We hire out site machines to electrical and plumbing crews from our own depots, and we repair them there. Crews still cut conduit channels by hand, so we need a mobile wall groover, a wheeled machine that carries and guides the cutter.

1. Cut a groove 30 mm wide, with depth set between 20 and 35 mm, needing only light raking out. Allow for 150 N of drag at the cutter.
2. Cut level grooves at any height from 300 to 1,450 mm, at least 1,100 mm long from one standing position.
3. Cut upright grooves from 400 to 2,300 mm above the floor, in rooms with 2,800 mm ceilings. Changing between level and upright must not mean removing the cutter.
4. One person sets it up and works it on level floors. If the cutter is fed or raised by hand, that may take 50 N at most.
5. Nothing may run down when the operator lets go, at any height or angle.
6. Pass assembled through a doorway 800 mm wide and 2,000 mm high.
7. Weigh no more than 60 kg, and come apart for a van into sections no longer than 1,200 mm.
8. Run from a 230 V, 16 A single-phase socket and draw no more than 2,050 W in all.
9. Keep dust down in closed rooms without a piped supply or drain.
10. Protect the user against shock in wet rooms. Have a stop within reach, and do not restart by itself after a power cut.
11. Take diamond blades of 22.23 mm bore, which our depots stock, changed on site with hand tools. Bearings must be common sizes.
12. We expect to take 300 machines a year.

The maker should be a general machinery builder with machining, sheet metal, welding and assembly in house, and suppliers for castings, mouldings, gears, heat treatment, springs, rubber, finishing and electrical parts.

**Design reasoning**

**What the wall and the doorway ask for**

The doorway limits the standing height to 2,000 mm, yet the blades must reach 2,300 mm. The cutter therefore needs a guide that can rise above the mast. The 150 N of drag acts along that guide. I estimate the cutter at 6 kg, its carriage at 3 kg, the guide rail at 7.5 kg, its bridge and pivot at 3.5 kg and the lift carriage at 4 kg, so the lift raises 24 kg, or 235 N.

| Choice | Taken | Rejected, and why |
|---|---|---|
| Reach | 1,910 mm mast with a swivelling rail | Fixed cross rail: the mast itself would have to exceed 2,300 mm and would not pass the door |
| Feed | Hand winch on the cart | Electric feed: its power would come off the cutter motor's, and the crank takes only 8 N before friction |
| Winch place | Both on the cart, cranks 755 mm high | On the carriage: the crank would rise to 1,680 mm |
| Turning the rail | Worm drive plus a pin | Pin alone: the operator would hold about 110 N m by hand |
| Groove | Five blades side by side | Two blades: they leave a 25 mm core to chisel out |
| Dust | Water from a bucket | Vacuum: its motor would exceed the power limit |

**A rail that lies down and stands up**

The pivot travels from 280 to 1,680 mm above the floor. The blades sit 54 mm below it, so level grooves run from 226 to 1,626 mm high. Carriage travel is 1,285 mm.

With the rail upright, the blade centre reaches 998 mm above the pivot and the rail end 1,265 mm. Under a 2,800 mm ceiling the groove therefore stops at about 2,530 mm. At the bottom, the short end meets the floor when the blade centre is about 330 mm up.

Mast and rail are frames of 50 x 25 x 1.2 mm tube. With the cutter at the long end, the rail weighs on the pivot with 7.5 kg at 0.33 m, 3 kg at 0.83 m and 6 kg at about 1.05 m, together 110 N m. If one rail tube took all of it, its section modulus of about 2,180 mm³ would give 50 MPa.

The rail is carried by a channel across its back, closed to a box by a second channel. The tool carriage passes in front of this box, between the first channel's legs. The pivot is welded into both skins.

**Holding 110 N m when the hand leaves the knob**

A one-start worm drives a bronze sector at 96:1, so 24 turns give 90 degrees. The lead angle is 3.6 degrees, which holds at any friction coefficient above about 0.06. Vibration can defeat that, so a 12 mm pin at 85 mm radius locks the rail for cutting. The drag acts 54 mm off the pivot and adds 8 N m, so the pin carries 118 / 0.085 = 1.4 kN, or 12 MPa in shear. The knob needs 110 / 96 = 1.1 N m before friction; I expect about 3 N m with it.

**Winches that hold their load**

Each winch has a 20:80 gear pair, a 50 mm drum and a 95 mm crank. Raising takes 235 N x 26.5 mm / 4 / 95 mm = 16 N at the handle before friction. Without the gears it would be 66 N, over the limit.

The pinion is a nut on the crank shaft. The load screws it against friction discs and a ratchet, so the drum stays where it is left.

For the feed, each rope turns round a sheave on the tool carriage, which halves the pull. The worst case is an upward cut: 150 N of drag plus 88 N of weight gives a net 119 N at the drum, or 8 N at the handle. One crank turn feeds 20 mm.

Both feed ropes continue past the pivot to fixed ends at the mast head. Lifting then only runs them through their sheaves and leaves the cutter in place.

The lift rope is 3 mm, rated 5.7 kN. Its sheave root of 33 mm is only 11 rope diameters, which keeps the blocks small but means regular inspection. Its bending life isn't shown yet and has to be worked out before release; if it is too short, the sheaves must grow.

**Fitting the motor beside the wall**

At full depth the wall is 43 mm from the spindle axis, and the motor barrel has a radius of 50 mm. Parallel to the wall it would touch, so it leans away by 15 degrees.

A 1,950 W universal motor drives the spindle through a 3:1 bevel pair. At 5,667 rpm the 156 mm blades run at 46 m/s. Five 2.4 mm rims at 6.9 mm pitch make the 30 mm width and leave 4.5 mm ribs to rake out. A slotted sole sets the depth.

**Pieces for 300 machines a year**

This volume suits cut, bent and turned pieces without casting tools. The one moulded piece is the motor cap, for its domed air inlet.

| Pieces | Material | Process | What it asks of the shape |
|---|---|---|---|
| Cart frame | S235 tube | Sawn, welded, powder coated | Mitres, vents and drain holes |
| Mast and rail | 304 tube | Sawn, welded, polished | Straight tubes with channel spigots |
| Carriage plates | S235, 3 mm | Laser cut | Flat, with slots to set the rollers |
| Crank box | DC01, 1.5 mm | Laser cut, bent | Open reliefs at bends |
| Bridge, pivot | 304 | Bent; turned and milled | Round weld seats |
| Winch shafts, gears, worm | C45 | Turned, hobbed | Run-out room for tools |
| Swivel sector | Phosphor bronze | Laser cut, broached, hobbed | Teeth cut from the hexagon |
| Rollers, pivot sheaves | Acetal | Turned | Bearing seats bored in the rollers |
| Gear case | 6061-T6 | Milled from block | Bores reached from below |
| Spindle | 42CrMo4 | Turned, hardened, ground | Steps falling away from the collar |
| Motor cap | PA6-GF30 | Injection moulded | 1 degree draft |

Wheels, castors, latches, motor, bevel gears, blades, pump, switchgear and ropes are bought. The steel sheaves, the rollers and the spindle's top end share one bearing, the 608.

**Water, leads and switchgear**

A 48 W pump feeds a flat-fan nozzle at the blades with 1.5 l/min. The cutter cable and water hose hang in loops from a hook on the mast, to follow lift, swing and feed. Without a plug the cutter would stay wired to the cart in the van, so the cable plugs into a watertight 16 A socket with earth in the floor of the crank box. The live side is the socket, so no live pins lie bare.

The box holds a 16 A breaker with a 30 mA residual-current trip, and a contactor that drops out on a power cut. The stop button sits in the middle of the lid. Bulkheads and a duct part the wiring from the winches.

**Putting it together and keeping it running**

The cart is welded and coated, then takes its wheels, winches and switchgear. The lift carriage is stacked on the pivot from the rear, rolled on to the open mast, and the mast head is latched above it. The outer rail follows with its tool carriage, then the cutter and last the ropes.

For a blade change the hood and sole come off. A flat spanner holds the spindle collar while the M14 nut is turned.

**Check against the brief**

1. Groove: 30 mm wide, 20 to 35 mm deep, met in size; whether the motor can cut it at a useful feed is still to be calculated. Raking out is to be tested. The 150 N of drag is missed: in level cuts the cart does not bear it without the operator's help, as worked out below.
2. Level grooves: 226 to 1,626 mm high and 1,285 mm long, met.
3. Upright grooves: about 330 to 2,530 mm under the stated ceiling, so the reach is met; the cutter stays on. At the top, pushing the cart at its 905 mm top rails with more than about 480 N x 0.24 m / 1.6 m = 70 N tips it backward, so plunging there is to be tested.
4. Hand force: 16 N raising and 8 N feeding before friction, to be tested with it. Swinging the rail up with the cutter at the long end takes 3 N m on a 63 mm knob, or about 95 N at its rim: missed there, so the cutter must first be run in until its carriage is at the pivot. That leaves 7.5 kg at 0.33 m and 6 kg at about 0.22 m, together 37 N m, which take 3 x 37 / 110 = 1 N m at the knob, or 32 N; to be tested, since the worm's friction is a guess. One-person working is missed without the arms described below: steadying the cart in the worst level cut takes (244 + 110 - 137) / 0.905 = 240 N at the top rails. Setting up alone is to be tested.
5. Holding: brakes, worm and pin are provided; to be tested under vibration.
6. Doorway: met with the rail upright and lowered. The cart is 652 mm wide over its axle caps, about 750 mm with the suction hose hanging out, and the mast is 1,910 mm high. With the pivot at 710 mm the upright rail ends at 710 + 1,265 = 1,975 mm.
7. Mass: 49 kg by first estimate, but nearer 55 kg when the drawn pieces are added up; to be weighed. The tipping sums use the lower figure. The longest section is 1,045 mm, met, and the cutter's cable unplugs. Coming apart for the van is still missed, since the ropes tie the sections together until they are slackened and drawn out. How they can part without being threaded anew has to be worked out.
8. Supply: 1,950 W for the motor and 48 W for the pump leave 2,050 - 1,950 - 48 = 52 W. The lamp takes 0.5 W and the contactor's coil about 5 W, so the total is some 2,004 W, met by the ratings; the draw in a hard cut is to be tested. A 2,000 W motor would cut a little faster but leave only 2 W for lamp and coil.
9. Dust: a bucket supplies the water, but slurry must be wiped up; to be tested.
10. Residual-current trip, stop and no-restart circuit: provided, to be tested.
11. Blade bore, hand tools and common spares: met, with a 22.2 mm arbor for the 22.23 mm bore, an M14 nut, and bearings 608, 6202 and 51101.
12. 300 a year: the processes suit it.

The main weakness is sideways tipping in level cuts. Drag of 150 N at 1,626 mm gives 244 N m. The weight, even if centred, resists with only 480 N x 0.285 m = 137 N m. With the cutter high at the long end, I estimate that the weight alone bears 17 N. I keep the narrow base for the doorway, so the operator must steady the cart and feed lightly. Fully raised, the cart also tips toward the wall at an estimated 5 degrees, and at half that if the castors trail, so they are locked pointing at the wall. The base needs fold-out arms with lockable castors, which on the long end's side must stand more than (244 + 110) / 480 = 0.74 m from the middle. Their margin, and their reach on the short end's side, backward and toward the wall, have to be worked out, within the 5 kg still free and clear of the swinging rail.

The spindle's 5 N m peak is also only 64 N at the rims, so a hard feed stalls it. Whether that is enough for five blades at 35 mm depth and a useful feed is still to be calculated; if not, the motor's gearing or the blades must change. The rail may only be swung with the pivot at 710 mm or higher, or its short end meets the left castor pad. Nothing in the model prevents that yet, so it needs a lockout on the index pin.

The model that follows still lacks the arms, the lockout and a way to part the ropes, and the lift rope's life and the cutter's torque are still to be worked out. All of these hold up its release, the arms above all, since the cart can fall on someone without them.

design.py (build123d, millimetres) builds the pieces and their assembly, and ends with product, the parts list, where each made piece names the folder of its shop programs. Its other words: bodies: what moves as one, the first standing still; joins: how the copies of a body hold; joints: a tree, each at 0 in the pose drawn; stops: copies that meet at the end of a range; couples: gears, screws, belts and cables; followers: pushed along until they touch; rolls: how it runs on the floor; springs: their two ends; cables: drawn only; order: each copy with the way it comes from, and how far; show: about six seconds of the product at work; along: threaded on before the wire is fixed; yearly: how many are made in a year; spec: the ratings, loads, sizes and flows of such a product; drives: what moves each axis; tools: tool points with their payload. Part 1 of 4:

FILE: design.py
"""Wall groover: a cart with two hand winches, a mast, a swivelling rail and a five-blade cutter."""

import math

from build123d import *


# Cart. Tube sections are (width, height, wall, corner radius).
CART_W = 470
CART_H = 905
BASE_Z = 112  # underside of the base frame
BASE_TUBE = (30, 30, 2, 3)
POST_TUBE = (20, 20, 1.5, 2.5)
PAD_TUBE = (60, 40, 2, 4)
MAST_Y = 280  # wheel axle to the plane of the mast
CROSS_BAR_Y = 155
CORNER_BLOCK_L = 40
TIE_Z = 424  # a cord between the rear posts
PAD_Y = 255
PAD_L = 95
PAD_CAP_T = 2
VENT_D = 3  # lets the air out of closed tubes in welding
WHEEL_D = 200
WHEEL_W = 36
WHEEL_RIM = 100
WHEEL_HUB = 58
TYRE_SEAM = (1.5, 0.8)  # width, depth
WHEEL_X = 285
AXLE_D = 19.95
AXLE_X = 165  # inner end of a stub axle
AXLE_SEAT = 66
CASTOR_Y = 323
CASTOR_D = 75
CASTOR_W = 25
CASTOR_H = 100
CASTOR_OFF = 30
CASTOR_HEAD = 44
CASTOR_CUP = 5
CASTOR_T = 2.5
CASTOR_KING = 12
CASTOR_HUB = 29
CASTOR_AXLE = 8
CASTOR_REACH = 79.5
CASTOR_HOLE = 12.5  # for the pilot of a DIN 929 weld nut
CASTOR_TRAIL = 90  # the way the wheel points from its stem

# Mast and rail
FRAME_TUBE = (50, 25, 1.2, 3)
MAST_W = 320
MAST_H = 1910
MAST_JOINTS = (965, 1105)
MAST_BOLT_Z = 917
RIVET_NUT_HEAD = 1.5
RIVET_NUT_HOLE = 9  # M6
RAIL_Y = 385
RAIL_W = 300
RAIL_ENDS = (-615, 1265)  # from the pivot
RAIL_JOINT = 330
SPIGOT_L = 120
SPIGOT_IN = 40  # welded into the section below
SPIGOT_T = 2
SPIGOT_H = 21.3  # its legs end in the tube's corners
SPIGOT_PLAY = 0.4
MAST_FOOT_L = 60
FITTING_IN = 14  # latches and strap bolts, from a frame's outer edge
LATCH_BACK = 10  # lever's pivot to the joint
LATCH_REACH = 19.5  # lever's pivot to the hook
STRAP_Z = 523
STRAP_W = 25
STRAP_GAP = 26  # the lift carriage passes behind the strap, also with its index pin pulled
HOOK_Z = 1228
HOOK_D = 6
HOOK_R = 14
HOOK_LEGS = (40, 25)
ANCHOR_X = -40  # bracket of the two rope tensioners
ANCHOR_Z = 1832
ANCHOR = (32, 46, 50)  # width, reach, height
ANCHOR_T = 5
TENSIONER_X = -33
TENSIONER_EDGE = 6  # the outer one, from the end of the bracket
TENSIONER_PITCH = 12
TENSIONER_THREAD = (-68, 12)  # from the middle of the bracket: 60 mm are left to take up each rope
TENSIONER_END = -90
STOP_BLOCK = (16, 32)  # square, length
BUFFER_D = 10  # and as high
BUFFER_POCKET = (12, 8)  # after 2 mm of squeeze the carriage lands on the block
BUFFER_THREAD = 11.5
BUFFER_IN = 29  # from a frame's outer edge

# Axes, as drawn and from there
PIVOT_Z = 710
TOOL_X = 480
LIFT_RANGE = (-430, 970)
SWIVEL_LOCKS = (0, 90)
OVERSWING = 0.5  # the stops lie so far beyond, so that the index pin always finds its slot
TRAVERSE_RANGE = (-935, 350)

# Carriages
PLATE_T = 3
PLATE_GAP = 38
LIFT_PLATE = (240, 216)
LIFT_LOBE = (23, 4)  # round each roller: radius, and how far it stands out
TOOL_PLATE = (220, 224)
EAR_W = 30  # meets the buffers
EAR_OUT = 13  # passes the latches
ROLLER_D = 30
ROLLER_FLANGE = 46
ROLLER_PLAY = 0.4
LIFT_WHEELBASE = 170
TOOL_WHEELBASE = 160
BOLT_HOLE = 8.5
ROLLER_SLOT = 11  # sets one pair of rollers against its tube
WASHER_T = 1.5
B608 = (8, 12.5, 22, 7)  # bore, inner ring, outside, width
B6202 = (15, 21.4, 35, 11)
BEARING_LIP = 19  # touches the outer ring only
SPACER_D = 12  # touches the inner ring only
SPACER_BORE = 8.2
ACETAL_SEAT = 21.92  # press fit of a 608
SHEAVE_SEAT = 21.99  # M7 for a 608 whose outer ring turns
SEAT_FIT = 0.04  # interference of a bush
BEARING_FIT = 0.008  # k5 on a shaft, K7 in a housing
TOOL_SHEAVE_X = (24, -17)  # feed and return: each keeps the other's rope in its groove
TOOL_TIE_X = -77  # a bolt through both plates
TOOL_WINDOW = (-60, 0, -55, 55)  # reaches the sheaves from the wall side
EYE_Z = 86  # lift rope's bolt, above the pivot
EYE_T = 4

# Ropes and sheaves
LIFT_ROPE = 3
TRAVERSE_ROPE = 2
SHEAVE_D = 40
SHEAVE_R = 18  # to the middle of the rope
SHEAVE_ROOT = 33
SHEAVE_GROOVE = 3.4
SHEAVE_FLARE = 1  # one flank opens for the feed rope, which runs off aslant near the long end
FOOT_X = 55  # the ropes pass the rear bar here
LIFT_ROPE_X = 32
ROPE_HOLES = (12, 18)  # for one rope and for two, which run 2 mm clear
FOOT_LUG = (18, 23, 22)  # its foot: offset from the bolt, rise, width
LONG_END_LUG = (41, 21, 30)
SHORT_END_LUG = (0, 21, 36)
ROPE_GUARD_R = 22.6  # a pin that keeps a slack rope in its groove
ROPE_GUARD_ANGLES = (-90, 15, 155)  # under the base, long end, short end
BLOCK_PLAY = 0.3  # between a stack of sheaves and its lugs
LONG_END_SHEAVE_X = 1193
HEAD_SHEAVE_IN = 12  # above the underside of the top bar
HEAD_SLOT = (50, 12, 3.5)
HEAD_HOLE = 12.2
SHEAVE_SPACER = 9
SHORT_SPACER = 6  # leads the return rope past the end bar
IDLER_AT = (-16, 66)  # from the pivot: a sheave that keeps the rising return rope behind the runs that swing with the rail
IDLER_SKEW = 10  # leads the rope on to the second pivot sheave
IDLER_OUT = 11  # from the middle of the plate to that of the sheave
IDLER_BOSS = (16, 16)  # diameter, length
IDLER_SLOT = (16.8, 16.2)  # the boss leans against both its ends

# Swivel
PIVOT_BUSH = (25, 32, 20, 39, 3.5)  # bore, outside, length, flange, its thickness
FRONT_BUSH = (30, 38, 20, 46, 4)
BOSS_SEATS = (40, 46)  # in the rear plate and the front plate
PIVOT_FLATS = 26  # a hexagon between the bushes
PIVOT_PLAY = 0.08  # in the bushes, before they are pressed in
PIVOT_JOURNAL = 36
PIVOT_COLLAR = 44
PIVOT_SEAT = 36
PIVOT_SHEAVE_R = 30
PIVOT_SHEAVE_W = 8
PIVOT_SHEAVE_GROOVE = 5
END_PLAY = 0.2
KEEPER_T = 5
KEEPER_PITCH = 14
BRIDGE_L = 160
BRIDGE_T = 3
BRIDGE_Y = 341
BRIDGE_H = 43
STIFFENER_T = 2  # a channel that closes the bridge to a box
STIFFENER_H = 11
INDEX_R = 85
INDEX_ANGLE = -45
INDEX_D = 12
INDEX_SLOT = (14, 12.2)  # along the radius, across it
INDEX_STEM_HOLE = 6.5
INDEX_NOSE = 20
INDEX_TRAVEL = 7
INDEX_FLOOR = 4
INDEX_SPRING = (11.5, 0.9, 18)  # outside, wire, fitted length
KNOB_T = 7
KNOB_EYE = 10  # the pull cord's hole, from the axis
STOP_PEG = (10, 22)  # diameter, length
STOP_PEG_HOLE = 10.2

# Worm drive of the swivel, between the lift plates. Its z runs up the worm from the mesh.
# 24 turns give 90 degrees. The lead angle of 3.6 degrees holds the rail wherever it is let go.
WORM_RATIO = 96
WORM_R = 12  # at the pitch line
WORM_LEAN = 12  # takes the shaft past a roller
WORM_L = 24
WORM_BODY = (20, 50)  # diameter, length between the bearings
WORM_ENDS = (-35, 103)
WORM_BLOCK = (30, 8)  # width, thickness
WORM_TAB = 16
WORM_PIN_Z = 91
SECTOR_TEETH = 29
SECTOR_T = 10
SECTOR_HUB = 48
SECTOR_FIT = 0.04  # on the hexagon
B51101 = (12, 26, 9)  # bore, outside, height
B51101_BALLS = (25.4 * 3 / 16, 11)  # diameter, number
THRUST_FIT = 0.01  # k5 in the shaft washer; the housing washer lies free and centres itself on the balls
STAR_KNOB = (63, 42, 20, 22)  # DIN 6336: across, height, hub, depth of the bore

# Crank box
SHEET = 1.5
BOX_Y = -25
BOX_Z = 720
BOX_D = 120
LID_LIP = 6
SKIRT = 1  # the sides reach below the floor
ANGLE_T = 2
CORNER = (38, 22, 140)  # the angle that joins side and back: legs, length
CORNER_SCREWS = (-54, 54)
SIDE_SCREW_IN = 12
BACK_SCREW_X = 205
LID_SCREW_DOWN = 16
ROPE_SLOT = (64, 18, 16, 68)  # x, y, width, length
SUPPLY_GLAND = (32, 795)  # y, z in the right wall
OUTLET_GLAND = (192, 50)  # x, y in the floor
PUMP_GLAND = (152, 15)
EARTH_STUD = (174, 82)  # on the right shelf
LID_EARTH_AT = (104, 30)
STOP_AT = (0, 40)  # x, y on the lid
STOP_COLLAR_T = 3
START_AT = (-112, 15)
LAMP_AT = (-92, 32)
PUMP_SWITCH_AT = (167, 25)
BULKHEAD_X = 157.5  # two bulkheads and a duct part the wiring from the winches
SHELF_Z = (792, 822)  # floors of the left and right switch bay
SHELF_W = 75  # leaves a gap that drains the bay
SHELF_HOLES = [(200, 32), (186, 52), (180, 26)]  # mains lead, cutter cable, pump lead
SHELF_HOLE_D = 14
DUCT_Y = 47  # its back
DUCT_Z = 864
DUCT_NOTCH = (34, 10)  # round the stop button
SHEET_GAP = 0.5  # between these and the cover
DIN_Y = 16
DIN_Z = (846, 858)  # left and right bay
BREAKER_X = -169.5
CONTACTOR_X = -196.5
TERMINALS_X = 192
MODULE_H = (82, 44)  # breaker and contactor, terminals
WINDOW_X = -175  # in the back of the cover, over the breaker's toggle and test button
WINDOW = (30, 45)
FLAP = (44, 72, 2)
FLAP_SCREWS = (20, 33)  # pitch, height over the middle of the window
PUMP_D = 36
PUMP_L = 116
PUMP_Z = 566
PUMP_BANDS = (632, 650)
MAINS_D = 9  # rubber cable, 3 x 1.5 mm2
PUMP_LEAD_D = 6  # 2 x 0.75 mm2
PLUG_AT = (262, 62, 595)
CONNECTOR_AT = (291, 60, 494)
CUTTER_CONNECTOR_L = 55  # below the floor of the box
COCK_AT = (334, 100, 462)
COUPLING_AT = (262, 100, 398)

# Winch. Its z runs along the crank shaft, from the rear cheek toward the operator.
CRANK_X = 120
CRANK_Z = 755
CRANK_R = 95
CRANK_ANGLES = (-93, -112)  # traverse, lift
WINCH_LEAN = 20
CHEEK_T = 5
CHEEK_GAP = 88
PILLAR_X = 45
PILLAR_D = 11.92  # runs in bushes that close as they are pressed in
PANEL_SCREW_X = 25
BEARER = (450, 34)  # length, height
WINCH_BUSH = (12, 18, 8, 24, 3)
MODULE = 1.5
PINION_TEETH = 20
GEAR_TEETH = 80
BACKLASH = 0.12
GEAR_W = 8
GEAR_Z = 14.5
GEAR_WINDOW = 16
GEAR_SCREW_R = 19.5
GEAR_THREAD = 14
SHAFT_D = 16  # M16 under the pinion
THREAD_Z = (10, 42)
PINION_Z = 14.5
PINION_W = 8.5
DOG = (24, 3, 45)  # on collar and pinion: diameter, height, degrees
DOG_RELIEF = 16.5  # the collar's dog clears the thread
DOG_FREE = 90  # the pinion unscrews so far, and the dogs meet while the faces are still 1 mm apart
PINION_NECK = 22
BRAKE_Z = 39.5
BRAKE_D = 34
BRAKE_BORE = 20
BRAKE_FLANGE = 3.5
BRAKE_RECESS = (20.6, 1.5)  # in the pinion's face: diameter, depth
BRAKE_NOSE = 0.5  # the hub reaches so far into it, and keeps the discs centred when the pinion is backed off
DISC_T = 2
RATCHET_T = 5
RATCHET = (23, 20, 16)  # tip radius, root radius, teeth
PAWL_ANGLE = -62
PAWL_PLAY = 0.6  # on each side
PAWL_PEG = (30, -12)
SPRING_PEG = (30, 16)
PEG_D = 3
PAWL_SPRING = (6, 0.6)
PAWL_SPRING_Z = 51
CROSS_PIN_D = 4
CROSS_PIN_Z = (6.6, 57.5, 114)  # collar, brake hub, crank arm
ARM = 20
GRIP_L = 75
GRIP_TAPER = 55
GRIP_SPINDLE = 70
GRIP_BORE = 10.2
DRUM_D = 50
DRUM_FLANGE = 72
DRUM_HUB = 25
DRUM_Z = (27.5, 81)
DRUM_ANCHOR_Z = (30, 77)
DRUM_SET_SCREW_R = 19
ROPE_END = (3.5, 12)  # diameter and depth of its hole
GUIDE_D = (18, 33)  # for the 2 mm return rope, where the feed rope passes close by, and for the lift rope
GUIDE_BORE = 12.2

# Cutter. Its origin is where the motor's axis meets the spindle's.
SPINDLE_AT = (168, 90, 22)  # from the middle of the tool carriage
MOTOR_LEAN = 15  # away from the wall
BLADE_D = 156
BLADE_BORE = 22.23
BLADE_CORE = 1.6
BLADE_RIM = 2.4
BLADES = 5
GROOVE_W = 30
GROOVE_DEPTH = 35
DEPTH_RANGE = 15  # the sole slides out to a depth of 20
BLADE_Z = -61
BEVEL_TEETH = (15, 45)
BEVEL_FACE = 10
BEVEL_SPIRAL = 35
PINION_TOE = 24.4  # from the apex
CASE_BACK = 40  # gear case
CASE_HALF = 39
CASE_NOSE = 44
CASE_Z = (-28, 24)
CASE_SCREWS = 60
CASE_ROOM = (71, -6)  # diameter and ceiling of the crown wheel's room
CASE_RELIEFS = (28, 16)  # under and over the top bearing
NOSE_BORE = 32
NOSE_DEPTH = 28
NOSE_SCREWS = [(z, y) for z in (-7, 14) for y in (-22, 22)]
TOP_BEARING_Z = 8
MAIN_BEARING_Z = -44
CAP_FLANGE = (74, 5)
CAP_SCREW_R = 32.5
CAP_NOSE = 54
CAP_BORE = 30
CAP_Z = -53
GUARD_SCREW_R = 22.5
GUARD_SCREW_ANGLES = (30, 150, 270)
THIRDS = (90, 210, 330)
SEAL_D = 20
COLLAR_Z = -57.5  # below the heads of the guard's screws
COLLAR_D = 34
COLLAR_FLATS = 30  # for a 3 mm flat spanner, to change blades
WHEEL_SEAT = 12
CIRCLIP_Z = -9.5
CIRCLIP_GROOVE = (11.5, 1.1)  # DIN 471
KEY_DEPTH = 2.5
KEY = (16, 4, -21)  # length, width, place
ARBOR_END = (-91, -103.5)  # end of the blades' seat, end of the M14 thread
ARBOR_RELIEF = (11.2, 4)
FLANGE_T = 5
MOTOR_PLATE_T = 8
MOTOR_SEAL = 26  # its seat lets the pinion through
CORD_HOLE = (32, 22)
CORD_HOLE_D = 12
MOTOR_EARTH = (0, 34)
BARREL = (100, 2, 101)  # outside, wall, length
BARREL_SEAT = 97
VENT_W = 2.5
BARREL_OUTLET = (23, 22, 12, 5)  # slots ahead of the stator: place, length, number, pitch
BARREL_WINDOWS = (82, 10, 22, 4)  # three of three slots, behind the stator: place, length, pitch of windows, of slots
END_CAP = (105, 89, 57)  # outside, start along the barrel, length
END_CAP_INLET = (23, 18, 24)  # slots over the eye of the fan: radius, length, number
END_CAP_WALL = 1.9
END_CAP_ROUND = 26
DRAFT = 1
END_CAP_SCREW = 95
TAPPING_HOLES = (2.8, 4)  # pilot and clearance for ST3.5
DECK_T = 5
DECK_X = -155
DECK_BOLTS = [(x, y) for x in (-140, -98) for y in (-42, -12)]
DECK_SLOT = 10
GUARD_T = 2
GUARD_HALF = 84
GUARD_STEP = -54  # clears the carriage's nuts
GUARD_EDGE = 36
GUARD_POSTS = [(-73, -47), (73, -60)]  # tie the lower leg of the hood to the guard
NOZZLE_Y = -39  # 12 mm from the rims, where its fan is as wide as the five blades
NOZZLE_JET = 1.4
SOLE = (58, 40, 3)  # width, legs, thickness
SOLE_WINDOW = (140, 34)
SOLE_SCREW_Y = 25
SOLE_SCREW_PITCH = 24
HOOD_EDGE = 38
HOOD_X = (-58, 94)
HOOD_Z = (-106.5, 60.5)
HOOD_POSTS = [(-24, 22), (24, 22)]
HOOD_BACK = 50
CLIP_AT = (-20, -22)
CLIP = (22, 12, 8)  # pitch of its screws, height, what it squeezes the cable to
MOTOR_D = 95  # universal motor, 95 x 40 stator
MOTOR_F = 82
MOTOR_STACK = 40
MOTOR_BORE = 52
MOTOR_NOSE = 28
MOTOR_L = 111
MOTOR_ARM = 28
MOTOR_SHAFT = 10
MOTOR_E = 35
MOTOR_SEAT = (8, 7.2)  # for the pinion: diameter, across its flat
MOTOR_SHOULDERS = (9, 27)  # where the seat and the M6 end begin
MOTOR_HOLES = [(x, y) for x in (-36.5, 36.5) for y in (-9.5, 9.5)]

# Standard fasteners, by thread diameter
HEXAGON = {5: (8, 3.5, 4.7), 6: (10, 4, 5.2), 8: (13, 5.3, 6.8), 10: (16, 6.4, 8.4)}  # across flats, head, nut
SOCKET = {5: (8.5, 4)}  # head, key
GLAND = {12: (15, 21, 5, 8), 20: (25, 27, 6.5, 9)}  # across flats, height, hexagon, thread
BUTTON = {4: (7.6, 2.2, 2.5), 5: (9.5, 2.75, 3), 6: (10.5, 3.3, 4), 8: (14, 4.4, 5)}  # head, height, key
SUNK_HEAD = 11.2  # ISO 10642 M5
CORE = {4: 3.3, 5: 4.2, 6: 5, 8: 6.8, 16: 14}  # tap drills
CLINCH_HOLE = 6.4  # M5
M4_HOLE = 4.5
M5_HOLE = 5.5
M6_HOLE = 6.4
BLIND_THREAD = 10  # depths of tapped holes
END_THREAD = 13
NOSE_THREAD = 9.5
RIM_THREAD = 7.5

# Sizes that follow
BASE, POST = BASE_TUBE[0], POST_TUBE[0]
TUBE_W, TUBE_H = FRAME_TUBE[:2]
BASE_TOP = BASE_Z + BASE
POST_X = (CART_W - POST) / 2
MAST_X = (MAST_W - TUBE_W) / 2
RAIL_Z = (RAIL_W - TUBE_W) / 2
TAB_X = MAST_W / 2 + RIVET_NUT_HEAD
CASTOR_X = (CART_W + PAD_TUBE[0]) / 2
AXLE_SHOULDER = WHEEL_X - WHEEL_HUB / 2 - END_PLAY - AXLE_X
SPIGOT_W = TUBE_W - 2 * FRAME_TUBE[2] - SPIGOT_PLAY
SPIGOT_Z = FRAME_TUBE[2] + (SPIGOT_PLAY - TUBE_H) / 2
PLATE_OUT = PLATE_GAP / 2 + PLATE_T
ROLLER_W = PLATE_GAP - 2 * WASHER_T
LIFT_TRACK = MAST_W - 2 * TUBE_W - ROLLER_D
TOOL_TRACK = RAIL_W - 2 * TUBE_W - ROLLER_D
PIVOT_SHOULDER = PLATE_OUT + FRONT_BUSH[4]
PIVOT_END = PLATE_OUT + PIVOT_BUSH[4] + END_PLAY
BOSS_L = PLATE_OUT - SECTOR_T / 2 - END_PLAY
STIFFENER_Y = BRIDGE_Y + BRIDGE_T + STIFFENER_H
PIVOT_PLANES = [PIVOT_SHOULDER + END_PLAY + PIVOT_SHEAVE_W / 2 + k * (PIVOT_SHEAVE_W + END_PLAY) for k in range(4)]
TENSIONER_OUT = [ANCHOR[1] - TENSIONER_EDGE - k * TENSIONER_PITCH for k in (1, 0)]  # feed and return
IDLER_X = IDLER_AT[0] - IDLER_OUT * math.sin(math.radians(IDLER_SKEW))
IDLER_RUN_OFF = math.degrees(math.atan2(IDLER_AT[1], IDLER_X) - math.acos((PIVOT_SHEAVE_R - SHEAVE_R) / math.hypot(IDLER_X, IDLER_AT[1])))
WORM_LEAD = math.pi * MODULE
WORM_HELIX = math.degrees(math.atan(MODULE / 2 / WORM_R))
WORM_ROOT = WORM_R - 1.25 * MODULE
SECTOR_R = MODULE * WORM_RATIO / 2
SECTOR_ANGLE = 180 - WORM_LEAN - sum(SWIVEL_LOCKS) / 2
WORM_BLOCK_Z = (WORM_BODY[1] / 2 + B51101[2], -WORM_BODY[1] / 2 - END_PLAY - WINCH_BUSH[4] - WORM_BLOCK[1])
SWIVEL_RANGE = (SWIVEL_LOCKS[0] - OVERSWING, SWIVEL_LOCKS[1] + OVERSWING)
STOP_ANGLE = 2 * math.degrees(math.asin((INDEX_NOSE + STOP_PEG[0]) / 4 / INDEX_R))
STOP_ANGLES = (INDEX_ANGLE - SWIVEL_RANGE[0] + STOP_ANGLE, INDEX_ANGLE - SWIVEL_RANGE[1] - STOP_ANGLE)
INDEX_L = BRIDGE_Y - 1 - MAST_Y + PLATE_OUT
BOX_W = CART_W + 2 * SHEET
BOX_H = CART_H - BOX_Z
BOX_CLEAR = CART_W - 2 * POST - 1  # between the side rails
DIN_L = CART_W / 2 - BULKHEAD_X - SHEET
GEAR_CENTRES = MODULE * (PINION_TEETH + GEAR_TEETH) / 2
PILLAR_HOLES = [(-PILLAR_X, 0), (PILLAR_X, 0), (0, GEAR_CENTRES)]
WINCH_END = WINCH_BUSH[4] + END_PLAY
RATCHET_Z = BRAKE_Z + DISC_T
PAWL_SLEEVE_L = RATCHET_Z - PAWL_PLAY
DRUM_FACE = GEAR_Z + GEAR_W
CASE_ROOF = TOP_BEARING_Z + B608[3] + END_PLAY
BLADE_PITCH = (GROOVE_W - BLADE_RIM) / (BLADES - 1)
STACK_END = BLADE_Z - (BLADES - 1) * BLADE_PITCH - BLADE_CORE
CUT_Z = (BLADE_Z + STACK_END) / 2
CLIP_SCREWS = [(CLIP_AT[0], CLIP_AT[1] + s * CLIP[0] / 2) for s in (-1, 1)]
WALL_Y = BLADE_D / 2 - GROOVE_DEPTH
SHELF_Y = PLATE_OUT - SPINDLE_AT[1]
HOOD_Y = -CASE_HALF - HOOD_BACK - SHEET
HOOD_POST = HOOD_Z[1] - SHEET - CASE_Z[1]
MOTOR_PLATE_R = BARREL_SEAT / 2 - 0.075
MOTOR_FACE = CASE_NOSE + MOTOR_PLATE_T

X, Y, Z = Vector(1, 0, 0), Vector(0, 1, 0), Vector(0, 0, 1)
UP = (Align.CENTER, Align.CENTER, Align.MIN)
DOWN = (Align.CENTER, Align.CENTER, Align.MAX)
CUT = Mode.SUBTRACT
SIDES = (-1, 1)
FLIP = Rot(180, 0, 0)
BOTH = (Location(), FLIP)
USERWARD = Rot(90, 0, 0)  # z toward the operator, y up
WALLWARD = Rot(-90, 0, 0)  # z toward the wall, y down


def polar(radius, angle):
    return radius * math.cos(math.radians(angle)), radius * math.sin(math.radians(angle))


def frame(origin, x, y):
    """The place whose X and Y point along x and y."""
    return Plane(origin, x, x.cross(y)).location


def facing(origin, z):
    """The place whose Z points along z."""
    return Plane(origin, Y if abs(z.X) > 0.9 else X, z).location


def half_section(*points):
    """The outline of a turned piece, as (radius, z)."""
    with BuildSketch(Plane.XZ) as section:
        Polygon(*points, align=None)
    return section.sketch


def panel(x0, x1, y0, y1, radius=0):
    with BuildSketch() as sketch:
        with Locations(((x0 + x1) / 2, (y0 + y1) / 2)):
            Rectangle(x1 - x0, y1 - y0)
        if radius:
            fillet(sketch.vertices(), radius)
    return sketch.sketch


def tube(section, start, end, mitres=(False, False)):
    """Rectangular tube along X. Mitred ends leave the short side at +Y."""
    w, h, wall, r = section
    with BuildPart() as bar:
        with BuildSketch(Plane.YZ.offset(start - w)):
            RectangleRounded(w, h, r)
            RectangleRounded(w - 2 * wall, h - 2 * wall, r - wall, mode=CUT)
        extrude(amount=end - start + 2 * w)
        split(bisect_by=Plane((start, 0, 0), z_dir=(1, -mitres[0], 0)))
        split(bisect_by=Plane((end, 0, 0), z_dir=(-1, -mitres[1], 0)))
    return bar.part


def flange(t, high, long):
    """A bend of radius t and its upright leg. The outer face is x = 0; the sheet comes from -X."""
    with BuildPart() as leg:
        with BuildSketch(Plane.XZ):
            with Locations((-2 * t, 2 * t)):
                Circle(2 * t)
                Circle(t, mode=CUT)
                Rectangle(2 * t, 2 * t, align=(Align.MIN, Align.MAX), mode=Mode.INTERSECT)
            with Locations((0, 2 * t)):
                Rectangle(t, high - 2 * t, align=(Align.MAX, Align.MIN))
        extrude(amount=long / 2, both=True)
    return leg.part


def sleeve(outside, bore, length):
    with BuildPart() as ring:
        with BuildSketch():
            Circle(outside / 2)
            Circle(bore / 2, mode=CUT)
        extrude(amount=length)
    return ring.part


def hexagon(flats, high):
    with BuildPart() as prism:
        Cylinder(0.58 * flats, high, align=UP)
        chamfer(prism.edges().filter_by(GeomType.CIRCLE), min(0.065 * flats, high / 3))
        with BuildSketch():
            RegularPolygon(flats / 2, 6, major_radius=False)
        extrude(amount=high, mode=Mode.INTERSECT)
    return prism.part


def key_socket(flats, z):
    with BuildSketch(Plane.XY.offset(z)) as socket:
        RegularPolygon(flats / 2, 6, major_radius=False)
    return socket.sketch


def flank(teeth):
    """One flank of a 20 degree involute tooth from its foot up, as (radius, degrees from the tooth's middle)."""
    pitch = MODULE * teeth / 2
    base = pitch * math.cos(math.radians(20))
    involute = lambda r: math.sqrt((r / base) ** 2 - 1) - math.acos(base / r)
    half = (math.pi * MODULE / 2 - BACKLASH) / (2 * pitch) + involute(pitch)
    foot = max(base, pitch - 1.25 * MODULE)
    radii = [foot + (pitch + MODULE - foot) * share for share in (0, 0.15, 0.4, 0.7, 1)]
    return [(r, math.degrees(half - involute(r))) for r in radii]


def spur_outline(teeth):
    side, root, step = flank(teeth), MODULE * (teeth / 2 - 1.25), 360 / teeth
    edges = []
    for k in range(teeth):
        rise = [polar(r, k * step - a) for r, a in side]
        fall = [polar(r, k * step + a) for r, a in side]
        feet = [polar(root, k * step + a) for a in (-side[0][1], side[0][1], step - side[0][1])]
        edges += [Edge.make_spline(rise), Edge.make_line(rise[-1], fall[-1]), Edge.make_spline(fall), Edge.make_line(feet[1], feet[2])]
        if side[0][0] > root:
            edges += [Edge.make_line(feet[0], rise[0]), Edge.make_line(fall[0], feet[1])]
    return Face(Wire(edges))


def bevel_tooth(teeth, mate, hand):
    """One tooth of a spiral bevel gear whose cone has its apex at the origin and opens toward -Z. hand is 1 for right, -1 for left."""
    cone = math.atan2(teeth, mate)
    reach = MODULE * math.hypot(teeth, mate) / 2
    virtual = teeth / math.cos(cone)
    side = [polar(r, a) for r, a in flank(virtual)]
    side = [(-1.6 * MODULE, side[0][1]), *((x - MODULE * virtual / 2, y) for x, y in side)]
    along, out = Vector(math.sin(cone), 0, -math.cos(cone)), Vector(math.cos(cone), 0, math.sin(cone))
    with BuildPart() as tooth:
        for share in (1 - BEVEL_FACE / reach * k / 3 for k in range(4)):
            twist = -hand * math.degrees(math.tan(math.radians(BEVEL_SPIRAL)) * math.log(share) / math.sin(cone))
            with BuildSketch(Plane(Rot(0, 0, twist) * Plane(along * reach * share, out, along).location)):
                with BuildLine():
                    left, right = ([(x * share, s * y * share) for x, y in side] for s in SIDES)
                    Spline(left[1:])
                    Line(left[-1], right[-1])
                    Spline(right[1:])
                    Polyline(right[1], right[0], left[0], left[1])
                make_face()
        loft()
    return tooth.part


# ---- Cart


def make_rear_bar():
    half = (CART_W - BASE) / 2
    with BuildPart() as bar:
        add(tube(BASE_TUBE, -half, half, (True, True)))
        for x, d in zip((FOOT_X, -FOOT_X), ROPE_HOLES):
            with Locations((x, 0)):
                Hole(d / 2)
    return bar.part


def make_front_bar():
    half = (CART_W - BASE) / 2
    with BuildPart() as bar:
        add(tube(BASE_TUBE, -half, half, (True, True)))
        with GridLocations(2 * LIFT_ROPE_X, 0, 2, 1):
            Hole(ROPE_HOLES[0] / 2)  # one passes the lift rope, the other drains the tube
    return bar.part


def make_side_bar():
    return tube(BASE_TUBE, -MAST_Y / 2, MAST_Y / 2, (True, True))


def vented_tube(section, length, mitred=False):
    with BuildPart() as bar:
        add(tube(section, -length / 2, length / 2, (mitred, mitred)))
        with Locations(facing((0, section[0] / 2, 0), Y)):
            Hole(VENT_D / 2, 2 * section[2])
    return bar.part


def make_cross_bar():
    return vented_tube(BASE_TUBE, CART_W - 2 * BASE)


def make_corner_block():
    return tube(BASE_TUBE, 0, CORNER_BLOCK_L)


def make_post():
    return tube(POST_TUBE, 0, CART_H - POST / 2 - BASE_TOP, (False, True))


def make_top_rail():
    return vented_tube(POST_TUBE, MAST_Y, mitred=True)


def make_side_rail():
    return vented_tube(POST_TUBE, MAST_Y - POST)


def make_mast_stay():
    return vented_tube(POST_TUBE, POST_X - POST / 2 - TAB_X - PLATE_T)


def make_stay_tab():
    with BuildPart() as tab:
        extrude(panel(-TUBE_H / 2, TUBE_H / 2, CART_H - POST - 3 - MAST_BOLT_Z, 10, 3), PLATE_T)
        Hole(7 / 2)
    return tab.part


def make_castor_pad():
    with BuildPart() as pad:
        add(tube(PAD_TUBE, 0, PAD_L))
        with Locations((CASTOR_Y - PAD_Y, 0, -PAD_TUBE[1] / 2)):
            Hole(CASTOR_HOLE / 2, 2 * PAD_TUBE[2])
    return pad.part


def make_pad_cap():
    with BuildPart() as cap:
        with BuildSketch():
            RectangleRounded(PAD_TUBE[0], PAD_TUBE[1], PAD_TUBE[3])
        extrude(amount=PAD_CAP_T)
    return cap.part


def make_stub_axle():
    with BuildPart() as axle:
        Cylinder(BASE_Z - WHEEL_D / 2, AXLE_SHOULDER, align=UP)
        Cylinder(AXLE_D / 2, AXLE_SHOULDER + AXLE_SEAT, align=UP)
        chamfer(axle.edges().sort_by(Axis.Z)[-1], 1)
    return axle.part


def lug(offset, rise, width, guard):
    """The cheek of a sheave block: an eye round the bolt, a finger for the guard pin, and a foot that is welded to a tube."""
    eye = 11
    heel, toe = Vector(offset - width / 2, rise), Vector(offset + width / 2, rise)
    shoulders = [corner - Y * 4 for corner in (heel, toe)]
    touch = [polar(eye, math.degrees(math.atan2(p.Y, p.X) + s * math.acos(eye / p.length))) for p, s in zip(shoulders, (1, -1))]
    with BuildPart() as cheek:
        with BuildSketch():
            with BuildLine():
                Polyline(touch[1], shoulders[1], toe, heel, shoulders[0], touch[0])
                ThreePointArc(touch[0], (0, -eye), touch[1])
            make_face()
            SlotCenterPoint(polar(ROPE_GUARD_R / 2, guard), (0, 0), 10)
            with Locations(polar(ROPE_GUARD_R, guard)):
                Circle(CROSS_PIN_D / 2, mode=CUT)
            Circle(BOLT_HOLE / 2, mode=CUT)
        extrude(amount=PLATE_T)
    return cheek.part


def make_foot_lug():
    return lug(*FOOT_LUG, ROPE_GUARD_ANGLES[0])


def spigot(length):
    """A channel that slides into the tube of mast and rail."""
    with BuildPart() as channel:
        Box(length, SPIGOT_W - 4 * SPIGOT_T, SPIGOT_T, align=UP)
        with PolarLocations(SPIGOT_W / 2, 2, 90):
            add(flange(SPIGOT_T, SPIGOT_H, length))
        chamfer(channel.edges().filter_by(Axis.Y).group_by(Axis.Z)[-1].group_by(Axis.X)[-1], 3)
    return channel.part


def make_mast_foot():
    return spigot(MAST_FOOT_L)


# ---- Crank box


def make_box_shell():
    """Front, sides and floor. The front lies on z = 0, and y runs down from the lid."""
    half = BOX_W / 2 - 2 * SHEET
    with BuildPart() as shell:
        with BuildSketch():
            add(panel(-half, half, 0, BOX_H + SKIRT))
            with Locations((0, BOX_H)):
                Rectangle(BOX_CLEAR, 4 * SHEET, mode=CUT)
                with GridLocations(BOX_CLEAR + 2, 0, 2, 1):
                    SlotOverall(12, 2, rotation=90, mode=CUT)  # bend reliefs
            for s in SIDES:
                with Locations((s * CRANK_X, CART_H - CRANK_Z)):
                    Circle(7, mode=CUT)
                    with PolarLocations(PANEL_SCREW_X, 2, -s * WINCH_LEAN):
                        Circle(M5_HOLE / 2, mode=CUT)
            with Locations((0, LID_SCREW_DOWN)):
                Circle(M5_HOLE / 2, mode=CUT)
        extrude(amount=SHEET)
        with Locations((0, (BOX_H + SKIRT) / 2)):
            with PolarLocations(BOX_W / 2, 2):
                add(flange(SHEET, BOX_D, BOX_H + SKIRT))
        with Locations(Location((0, BOX_H, 0), 90)):
            add(flange(SHEET, BOX_D - 2, BOX_CLEAR))
        with Locations(*[facing((s * BOX_W / 2, BOX_H / 2 + v, BOX_D - SHEET - SIDE_SCREW_IN), X) for s in SIDES for v in CORNER_SCREWS]):
            Hole(M5_HOLE / 2, 2 * SHEET)
        with Locations(facing((BOX_W / 2, CART_H - SUPPLY_GLAND[1], SUPPLY_GLAND[0] - BOX_Y), X)):
            Hole(20.4 / 2, 2 * SHEET)  # M20 gland
        with BuildSketch(Plane((0, BOX_H, -BOX_Y), X, -Y)):
            with Locations(*[(s * ROPE_SLOT[0], ROPE_SLOT[1]) for s in SIDES]):
                SlotOverall(ROPE_SLOT[3], ROPE_SLOT[2], rotation=90)
            with Locations(OUTLET_GLAND):
                Circle(20.4 / 2)
            with Locations(PUMP_GLAND):
                Circle(12.4 / 2)  # M12 gland
        extrude(amount=SHEET, mode=CUT)
    return shell.part


def make_box_cover():
    """Lid and back. The lid's top lies on z = 0, and y runs from the back toward the operator."""
    back = BOX_Y + BOX_D
    with BuildPart() as cover:
        with BuildSketch():
            add(panel(-BOX_W / 2 - 1, BOX_W / 2 + 1, 0, BOX_D + LID_LIP, 2))
            Rectangle(BOX_CLEAR, 4 * SHEET, mode=CUT)
            with GridLocations(BOX_CLEAR + 2, 0, 2, 1):
                SlotOverall(12, 2, rotation=90, mode=CUT)  # bend reliefs
            for (x, y), d in ((STOP_AT, 22.3), (START_AT, 16.2), (LAMP_AT, 16.2), (PUMP_SWITCH_AT, 12.2), (LID_EARTH_AT, M5_HOLE)):
                with Locations((x, back - y)):
                    Circle(d / 2, mode=CUT)
        extrude(amount=SHEET)
        with Locations(Rot(0, 0, -90)):
            add(flange(SHEET, BOX_H + SHEET, BOX_CLEAR))
        with Locations(*[facing((s * BACK_SCREW_X, 0, SHEET + BOX_H / 2), Y) for s in SIDES]):
            Hole(6 / 2, 2 * SHEET)
        with BuildSketch(Plane((WINDOW_X, 0, CART_H + SHEET - DIN_Z[0]), X, Y)):
            RectangleRounded(*WINDOW, 2)
            with Locations(*[(s * FLAP_SCREWS[0] / 2, FLAP_SCREWS[1]) for s in SIDES]):
                Circle(CLINCH_HOLE / 2)
        extrude(amount=SHEET, mode=CUT)
    return cover.part


def make_lid_angle():
    with BuildPart() as clip:
        extrude(panel(-20, -2 * ANGLE_T, -15, 15), ANGLE_T)
        add(flange(ANGLE_T, LID_SCREW_DOWN + 8, 30))
        with Locations(facing((0, 0, LID_SCREW_DOWN), X)):
            Hole(CLINCH_HOLE / 2, 2 * ANGLE_T)
    return clip.part


def make_box_corner():
    back, side, length = CORNER
    with BuildPart() as corner:
        extrude(panel(-back, -2 * ANGLE_T, -length / 2, length / 2), ANGLE_T)
        add(flange(ANGLE_T, side, length))
        with Locations(Pos(BACK_SCREW_X - CART_W / 2, 0), *[facing((0, v, SIDE_SCREW_IN), X) for v in CORNER_SCREWS]):
            Hole(CLINCH_HOLE / 2, 2 * ANGLE_T)
    return corner.part


def make_breaker_flap():
    """Hangs over the window, whose middle is its origin, and is lifted with a finger."""
    width, high, thick = FLAP
    top = FLAP_SCREWS[1] + 8
    with BuildPart() as flap:
        extrude(panel(-width / 2, width / 2, top - high, top, 5), thick)
        with Locations(*[(s * FLAP_SCREWS[0] / 2, FLAP_SCREWS[1]) for s in SIDES]):
            Hole(M5_HOLE / 2)
    return flap.part


def make_lead_duct():
    """Carries the leads over the drums, from one switch bay to the other. Its x points toward the mast."""
    high = CART_H - SHEET_GAP - DUCT_Z
    with BuildPart() as duct:
        extrude(panel(BOX_Y + SHEET - DUCT_Y, -2 * SHEET, -BULKHEAD_X, BULKHEAD_X), SHEET)
        add(flange(SHEET, high, 2 * BULKHEAD_X))
        with Locations((0, -STOP_AT[0], high)):
            Box(4 * SHEET, *DUCT_NOTCH, align=DOWN, mode=CUT)
    return duct.part


def bulkhead(shelf):
    """Wall and floor of a switch bay on the right. Its x points down, and its z toward the side of the box."""
    front, back, top = BOX_Y + SHEET, BOX_Y + BOX_D - SHEET - SHEET_GAP, shelf + SHEET_GAP - CART_H
    with BuildPart() as wall:
        with BuildSketch():
            add(panel(top, -2 * SHEET, front, back))
            add(panel(top, shelf - DUCT_Z - SHEET, front, DUCT_Y - SHEET), mode=CUT)
        extrude(amount=SHEET)
        with Locations((0, (front + back) / 2)):
            add(flange(SHEET, SHELF_W, back - front))
        with BuildSketch(Plane.YZ):
            add(panel(front, POST / 2, POST_X - POST / 2 - BULKHEAD_X, SHELF_W))
            add(panel(back - 2 * ANGLE_T, back, CART_W / 2 - CORNER[0] - BULKHEAD_X - 1, SHELF_W))
        extrude(amount=-SHEET, mode=CUT)  # round the post and the box's corner
    return wall.part


def make_left_bulkhead():
    with BuildPart() as wall:
        mirror(bulkhead(SHELF_Z[0]), Plane.XZ)
    return wall.part


def make_right_bulkhead():
    with BuildPart() as wall:
        add(bulkhead(SHELF_Z[1]))
        with Locations(*[facing((0, y, x - BULKHEAD_X), X) for x, y in SHELF_HOLES]):
            Hole(SHELF_HOLE_D / 2, 2 * SHEET)
    return wall.part


def make_stop_collar():
    return sleeve(60, 22.3, STOP_COLLAR_T)


# ---- Winch


def make_winch_cheek():
    with BuildPart() as cheek:
        with BuildSketch() as outline:
            keel = (CRANK_Z - BOX_Z - SHEET) / math.cos(math.radians(WINCH_LEAN))  # one slope lies on the floor of the box
            wing = PILLAR_X + 20
            tip = wing * math.tan(math.radians(WINCH_LEAN)) - keel
            Polygon((0, -keel), (wing, tip), (10, GEAR_CENTRES + 14), (-10, GEAR_CENTRES + 14), (-wing, tip), align=None)
            fillet(outline.vertices(), 10)
        extrude(amount=CHEEK_T)
        Hole((WINCH_BUSH[1] - SEAT_FIT) / 2)
        with PolarLocations(PANEL_SCREW_X, 2):
            Hole(5 / 2)  # M5
        with PolarLocations(0, 2):
            with Locations(SPRING_PEG):
                Hole(PEG_D / 2)
        with Locations(*[(x, y, CHEEK_T) for x, y in PILLAR_HOLES]):
            CounterSinkHole(M5_HOLE / 2, SUNK_HEAD / 2, counter_sink_angle=90)
    return cheek.part


def make_winch_pad():
    """Holds the winch off the bend between front and floor."""
    with BuildPart() as pad:
        with BuildSketch():
            SlotCenterToCenter(2 * PANEL_SCREW_X, 24)
            Circle(13 / 2, mode=CUT)
            with PolarLocations(PANEL_SCREW_X, 2):
                Circle(6 / 2, mode=CUT)
        extrude(amount=SHEET)
    return pad.part


def make_winch_bearer():
    """Carries the rear cheeks of both winches on the side rails. Its origin lies between the crank shafts."""
    length, high = BEARER
    foot = BOX_Z + POST - CRANK_Z
    with BuildPart() as bearer:
        with BuildSketch():
            add(panel(-length / 2, length / 2, foot, foot + high, 1.5))
            for s in SIDES:
                with Locations((s * CRANK_X, 0)):
                    Circle(7, mode=CUT)
                    with PolarLocations(PANEL_SCREW_X, 2, s * WINCH_LEAN):
                        Circle(6 / 2, mode=CUT)
        extrude(amount=PLATE_T)
    return bearer.part


def make_winch_pillar():
    with BuildPart() as pillar:
        Cylinder(PILLAR_D / 2, CHEEK_GAP, align=UP)
        chamfer(pillar.edges().filter_by(GeomType.CIRCLE), 0.5)
        with Locations(Pos(0, 0, CHEEK_GAP), Rot(180, 0, 0)):
            add(tapped(5, END_THREAD), mode=CUT)
    return pillar.part


def drilled(d, depth):
    """A blind hole below z = 0, with the drill's point."""
    with BuildPart() as hole:
        revolve(half_section((0, 0), (0, -depth - 0.3 * d), (d / 2, -depth), (d / 2, 0)), Axis.Z)
    return hole.part


def tapped(d, depth):
    """A blind tapped hole below z = 0, with its deeper core hole."""
    with BuildPart() as hole:
        add(drilled(CORE[d], depth + 2))
        Cylinder(d / 2, depth, align=DOWN)
    return hole.part


def make_crank_shaft():
    with BuildPart() as shaft:
        with Locations((0, 0, -CHEEK_T - 1)):
            Cylinder(PILLAR_D / 2, CHEEK_T + CROSS_PIN_Z[2] + ARM / 2 + 2.5, align=UP)
        with Locations((0, 0, THREAD_Z[0])):
            Cylinder(SHAFT_D / 2, CHEEK_GAP - WINCH_END - THREAD_Z[0], align=UP)
        rims = shaft.edges().filter_by(GeomType.CIRCLE)
        chamfer(rims.group_by(SortBy.RADIUS)[-1].sort_by(Axis.Z)[0], 1.3)
        rims = shaft.edges().filter_by(GeomType.CIRCLE).sort_by(Axis.Z)
        chamfer([rims[0], rims[-1]], 0.8)
        with Locations(*[facing((0, 0, z), Y) for z in CROSS_PIN_Z]):
            Hole(CROSS_PIN_D / 2)
    return shaft.part


def dog():
    """Collar and pinion meet on the flanks of these teeth, so the thread cannot jam them together."""
    d, high, span = DOG
    with BuildPart() as tooth:
        Cylinder(d / 2, high, arc_size=span, rotation=(0, 0, -span / 2), align=None)
    return tooth.part


def make_brake_pinion():
    """A nut on the crank shaft: the load screws its flange against the friction discs."""
    length = BRAKE_Z - PINION_Z
    with BuildPart() as pinion:
        extrude(spur_outline(PINION_TEETH), PINION_W, dir=Z)
        Cylinder(PINION_NECK / 2, length, align=UP)  # the hob runs out over this neck
        with Locations((0, 0, length)):
            Cylinder(BRAKE_D / 2, BRAKE_FLANGE, align=DOWN)
            Cylinder(BRAKE_RECESS[0] / 2, BRAKE_RECESS[1], align=DOWN, mode=CUT)
        add(dog(), rotation=(180, 0, 0))
        Hole(SHAFT_D / 2)  # M16
    return pinion.part


def make_brake_hub():
    face = 2 * DISC_T + RATCHET_T
    pin = CROSS_PIN_Z[1] - BRAKE_Z
    bore, r = SHAFT_D / 2 + 0.025, BRAKE_BORE / 2
    with BuildPart() as hub:
        revolve(half_section((bore, -BRAKE_NOSE), (r - 0.3, -BRAKE_NOSE), (r, 0.3 - BRAKE_NOSE), (r, face), (BRAKE_D / 2, face),
                             (BRAKE_D / 2, face + BRAKE_FLANGE), (r, face + BRAKE_FLANGE), (r, pin + 5.5), (r - 0.5, pin + 6), (bore, pin + 6)), Axis.Z)
        with Locations(facing((0, 0, pin), Y)):
            Hole(CROSS_PIN_D / 2)
    return hub.part


def make_release_collar():
    """It is pinned whichever way round leaves the pinion less than half a turn."""
    length = THREAD_Z[0] - WINCH_END
    with BuildPart() as collar:
        Cylinder(DOG[0] / 2, length, align=UP)
        with Locations((0, 0, length)):
            add(dog())
            Cylinder(DOG_RELIEF / 2, DOG[1], align=UP, mode=CUT)
        Hole(WINCH_BUSH[0] / 2)
        with Locations(facing((0, 0, CROSS_PIN_Z[0] - WINCH_END), Y)):
            Hole(CROSS_PIN_D / 2)
    return collar.part


def make_friction_disc():
    return sleeve(BRAKE_D, BRAKE_BORE + 0.3, DISC_T)


def make_ratchet_wheel():
    tip, root, teeth = RATCHET
    with BuildPart() as wheel:
        with BuildSketch():
            Polygon(*[polar(r, PAWL_ANGLE + k * 360 / teeth) for k in range(teeth) for r in (tip, root)], align=None)
            Circle(BRAKE_BORE / 2 + 0.15, mode=CUT)
        extrude(amount=RATCHET_T)
    return wheel.part


def make_pawl():
    """Drawn about the crank shaft, with its nose in a tooth of the ratchet wheel."""
    tip, root, teeth = RATCHET
    with BuildPart() as pawl:
        with BuildSketch():
            Polygon(polar(root + 0.1, PAWL_ANGLE + 0.1), polar(tip + 3, PAWL_ANGLE + 0.1), (27, -22), (PILLAR_X + 5, -8),
                    (PILLAR_X - 6, 3), polar(tip + 0.6, PAWL_ANGLE + 360 / teeth + 3), align=None)
            with Locations((PILLAR_X, 0)):
                Circle(11)
                Circle(12.3 / 2, mode=CUT)
        extrude(amount=RATCHET_T)
        with Locations(PAWL_PEG):
            Hole(PEG_D / 2)
    return pawl.part


def make_pawl_sleeve():
    return sleeve(16, 13, PAWL_SLEEVE_L)


def make_pawl_spring():
    return sleeve(PAWL_SPRING[0], PAWL_SPRING[0] - 2 * PAWL_SPRING[1], SPRING_PEG[1] - PAWL_PEG[1] - PEG_D)


def make_guide_roller():
    return sleeve(GUIDE_D[0], GUIDE_BORE, CHEEK_GAP - 2 * END_PLAY)


def make_lift_guide_roller():
    return sleeve(GUIDE_D[1], GUIDE_BORE, CHEEK_GAP - 2 * END_PLAY)


def make_drum():
    front = CHEEK_GAP - WINCH_END
    bore, hub, rim = (WINCH_BUSH[1] - SEAT_FIT) / 2, DRUM_HUB / 2 - 0.02, DRUM_FLANGE / 2
    with BuildPart() as drum:
        revolve(half_section((bore, WINCH_END), (hub - 0.5, WINCH_END), (hub, WINCH_END + 0.5), (hub, DRUM_FACE), (rim, DRUM_FACE), (rim, DRUM_Z[0]),
                             (DRUM_D / 2, DRUM_Z[0]), (DRUM_D / 2, DRUM_Z[1]), (rim, DRUM_Z[1]), (rim, front), (bore, front)), Axis.Z)
        with Locations(facing((0, 0, DRUM_FACE), -Z)):
            with PolarLocations(GEAR_SCREW_R, 3):
                add(tapped(6, GEAR_THREAD), mode=CUT)
        for z, end in zip(DRUM_ANCHOR_Z, (DRUM_FACE, front)):
            with Locations(facing((-DRUM_D / 2, 0, z), -X)):
                add(drilled(*ROPE_END), mode=CUT)  # takes the end of a rope
            with Locations(facing((-DRUM_SET_SCREW_R, 0, end), Z if end > z else -Z)):
                add(tapped(4, abs(end - z) + ROPE_END[0]), mode=CUT)  # for the screw that holds it
    return drum.part


def make_drum_gear():
    with BuildPart() as gear:
        extrude(spur_outline(GEAR_TEETH), GEAR_W, dir=Z)
        Hole(DRUM_HUB / 2)
        with PolarLocations(45, 10):
            Hole(GEAR_WINDOW / 2)
        with PolarLocations(GEAR_SCREW_R, 3):
            Hole(M6_HOLE / 2)
        with Locations((-DRUM_SET_SCREW_R, 0)):
            Hole(M4_HOLE / 2)  # reaches the rope's set screw
    return gear.part


def make_crank_arm():
    with BuildPart() as arm:
        extrude(panel(-12, CRANK_R + 12, -ARM / 2, ARM / 2), ARM / 2, both=True)
        Hole(WINCH_BUSH[0] / 2)
        with Locations((CRANK_R, 0)):
            Hole(8 / 2)  # M8
        with Locations(facing((0, 0, 0), Y)):
            Hole(CROSS_PIN_D / 2)
    return arm.part


def make_crank_grip():
    bore, seat = GRIP_BORE / 2, GRIP_SPINDLE - 2 * END_PLAY
    with BuildPart() as grip:
        revolve(half_section((bore, 0), (9, 0), (12, GRIP_TAPER), (12, GRIP_L - 1.5), (10.5, GRIP_L), (8.5, GRIP_L), (8.5, seat), (bore, seat)), Axis.Z)
    return grip.part


# ---- Mast and rail


def make_mast_lower_tube():
    with BuildPart() as bar:
        add(tube(FRAME_TUBE, 0, MAST_JOINTS[0] - BASE_TOP))
        with Locations((STRAP_Z - BASE_TOP, FITTING_IN - TUBE_W / 2)):
            Hole(RIVET_NUT_HOLE / 2)  # through both faces, to serve left and right
        with Locations(facing((MAST_BOLT_Z - BASE_TOP, -TUBE_W / 2, 0), Y)):
            Hole(RIVET_NUT_HOLE / 2, 3)
    return bar.part


def make_mast_middle_tube():
    return tube(FRAME_TUBE, 0, MAST_JOINTS[1] - MAST_JOINTS[0])

def make_mast_upper_tube():
    return tube(FRAME_TUBE, 0, MAST_H - TUBE_W / 2 - MAST_JOINTS[1], (False, True))


def make_mast_top_bar():
    with BuildPart() as bar:
        add(tube(FRAME_TUBE, -MAST_X, MAST_X, (True, True)))
        with Locations((LIFT_ROPE_X - SHEAVE_R, TUBE_W / 2 - HEAD_SHEAVE_IN)):
            Hole(HEAD_HOLE / 2)
        with BuildSketch(Plane((LIFT_ROPE_X - SHEAVE_R, TUBE_W / 2, 0), X, -Y)):
            RectangleRounded(*HEAD_SLOT)
        extrude(amount=2 * FRAME_TUBE[2], mode=CUT)
    return bar.part


def make_rail_inner_tube():
    return tube(FRAME_TUBE, 0, RAIL_JOINT - RAIL_ENDS[0] - TUBE_W / 2, (False, True))


def make_rail_outer_tube():
    return tube(FRAME_TUBE, 0, RAIL_ENDS[1] - RAIL_JOINT - TUBE_W / 2, (False, True))


def make_rail_end_bar():
    return tube(FRAME_TUBE, -RAIL_Z, RAIL_Z, (True, True))


def make_joint_spigot():
    return spigot(SPIGOT_L)


def make_long_end_lug():
    return lug(*LONG_END_LUG, ROPE_GUARD_ANGLES[1])


def make_short_end_lug():
    return lug(*SHORT_END_LUG, ROPE_GUARD_ANGLES[2])


def make_stop_block():
    side, length = STOP_BLOCK
    with BuildPart() as block:
        Box(side, side, length, align=DOWN)
        Hole(BUFFER_POCKET[0] / 2, BUFFER_POCKET[1])
        with Locations((0, 0, -BUFFER_POCKET[1])):
            add(tapped(4, BUFFER_THREAD), mode=CUT)
    return block.part


def make_cross_strap():
    with BuildPart() as strap:
        with BuildSketch():
            RectangleRounded(MAST_W, STRAP_W, 4)
            with GridLocations(MAST_W - 2 * FITTING_IN, 0, 2, 1):
                Circle(7 / 2, mode=CUT)
        extrude(amount=PLATE_T)
    return strap.part


def make_strap_spacer():
    return sleeve(12, 8, STRAP_GAP - RIVET_NUT_HEAD)


def make_tensioner_bracket():
    width, reach, high = ANCHOR
    with BuildPart() as bracket:
        extrude(panel(-reach, -2 * ANCHOR_T, -width / 2, width / 2), ANCHOR_T)
        add(flange(ANCHOR_T, high, width))
        with Locations(*[(-out, TENSIONER_X - ANCHOR_X) for out in TENSIONER_OUT]):
            Hole(M5_HOLE / 2)
    return bracket.part


def make_cable_hook():
    with BuildPart() as hook:
        with BuildLine() as path:
            Line((0, 0), (HOOK_LEGS[0], 0))
            CenterArc((HOOK_LEGS[0], HOOK_R), HOOK_R, -90, 180)
            Line((HOOK_LEGS[0], 2 * HOOK_R), (HOOK_LEGS[0] - HOOK_LEGS[1], 2 * HOOK_R))
        with BuildSketch(Plane.YZ):
            Circle(HOOK_D / 2)
        sweep(path=path.line)
    return hook.part


def make_sheave():
    half, r, seat = B608[3] / 2, SHEAVE_D / 2, SHEAVE_SEAT / 2
    middle, flank = (SHEAVE_ROOT + SHEAVE_GROOVE) / 2, -SHEAVE_GROOVE / 2
    with BuildPart() as sheave:
        revolve(half_section((BEARING_LIP / 2, -half - 1), (r, -half - 1), (r, half), (seat + 0.3, half),
                             (seat, half - 0.3), (seat, -half), (BEARING_LIP / 2, -half)), Axis.Z)
        with BuildSketch(Plane.XZ):
            SlotCenterPoint((r, 0), (middle, 0), SHEAVE_GROOVE)
            Polygon((middle, flank), (r, flank - SHEAVE_FLARE), (r, flank), align=None)
        revolve(axis=Axis.Z, mode=CUT)
    return sheave.part


def make_sheave_spacer():
    return sleeve(SPACER_D, SPACER_BORE, SHEAVE_SPACER)


def make_short_spacer():
    return sleeve(SPACER_D, SPACER_BORE, SHORT_SPACER)


# ---- Carriages and swivel


def make_roller():
    half, tread, seat = ROLLER_W / 2, (TUBE_H + ROLLER_PLAY) / 2, ACETAL_SEAT / 2
    side = [(ROLLER_D / 2, tread), (ROLLER_FLANGE / 2, tread), (ROLLER_FLANGE / 2, half - 0.5), (ROLLER_FLANGE / 2 - 0.5, half),
            (seat + 0.4, half), (seat, half - 0.4), (seat, half - B608[3]), (BEARING_LIP / 2, half - B608[3])]
    with BuildPart() as roller:
        revolve(half_section(*side, *[(r, -z) for r, z in reversed(side)]), Axis.Z)
    return roller.part


def make_roller_spacer():
    return sleeve(SPACER_D, SPACER_BORE, ROLLER_W - 2 * B608[3])


def make_eye_spacer():
    return sleeve(SPACER_D, SPACER_BORE, (PLATE_GAP - EYE_T) / 2)


def make_tie_spacer():
    return sleeve(SPACER_D, SPACER_BORE, PLATE_GAP)


def lift_plate(seat, ears):
    (width, high), (lobe, proud) = LIFT_PLATE, LIFT_LOBE
    with BuildPart() as plate:
        with BuildSketch():
            RectangleRounded(width - 2 * proud, high - 2 * proud, lobe)
            with GridLocations(width - 2 * lobe, high - 2 * lobe, 2, 2):
                Circle(lobe)
            if ears:
                RectangleRounded(width + 2 * EAR_OUT, EAR_W, 3)
            Circle(seat / 2 + 0.1, mode=CUT)
            with Locations(polar(INDEX_R, INDEX_ANGLE)):
                Circle(INDEX_NOSE / 2, mode=CUT)  # reamed
            with Locations((0, EYE_Z), *[(-LIFT_TRACK / 2, s * LIFT_WHEELBASE / 2) for s in SIDES]):
                Circle(BOLT_HOLE / 2, mode=CUT)
            with Locations(*[(LIFT_TRACK / 2, s * LIFT_WHEELBASE / 2) for s in SIDES]):
                SlotOverall(ROLLER_SLOT, BOLT_HOLE, mode=CUT)
            with Locations(*[Rot(0, 0, -WORM_LEAN) * Pos(-SECTOR_R - WORM_R, z + WORM_BLOCK[1] / 2) for z in WORM_BLOCK_Z]):
                Rectangle(WORM_TAB + END_PLAY, WORM_BLOCK[1] + END_PLAY, mode=CUT)
        extrude(amount=PLATE_T)
    return plate.part


def make_lift_rear_plate():
    return lift_plate(BOSS_SEATS[0], ears=False)


def make_lift_front_plate():
    with BuildPart() as plate:
        add(lift_plate(BOSS_SEATS[1], ears=True))
        with BuildSketch():
            with Locations(IDLER_AT):
                SlotOverall(*IDLER_SLOT)
        extrude(amount=PLATE_T, mode=CUT)
    return plate.part


def tool_plate_outline():
    with BuildSketch() as outline:
        RectangleRounded(*TOOL_PLATE, 3)
        with Locations(*[(s * TOOL_WHEELBASE / 2, -TOOL_TRACK / 2) for s in SIDES]):
            Circle(BOLT_HOLE / 2, mode=CUT)
        with Locations(*[(s * TOOL_WHEELBASE / 2, TOOL_TRACK / 2) for s in SIDES]):
            SlotOverall(ROLLER_SLOT, BOLT_HOLE, rotation=90, mode=CUT)
    return outline.sketch
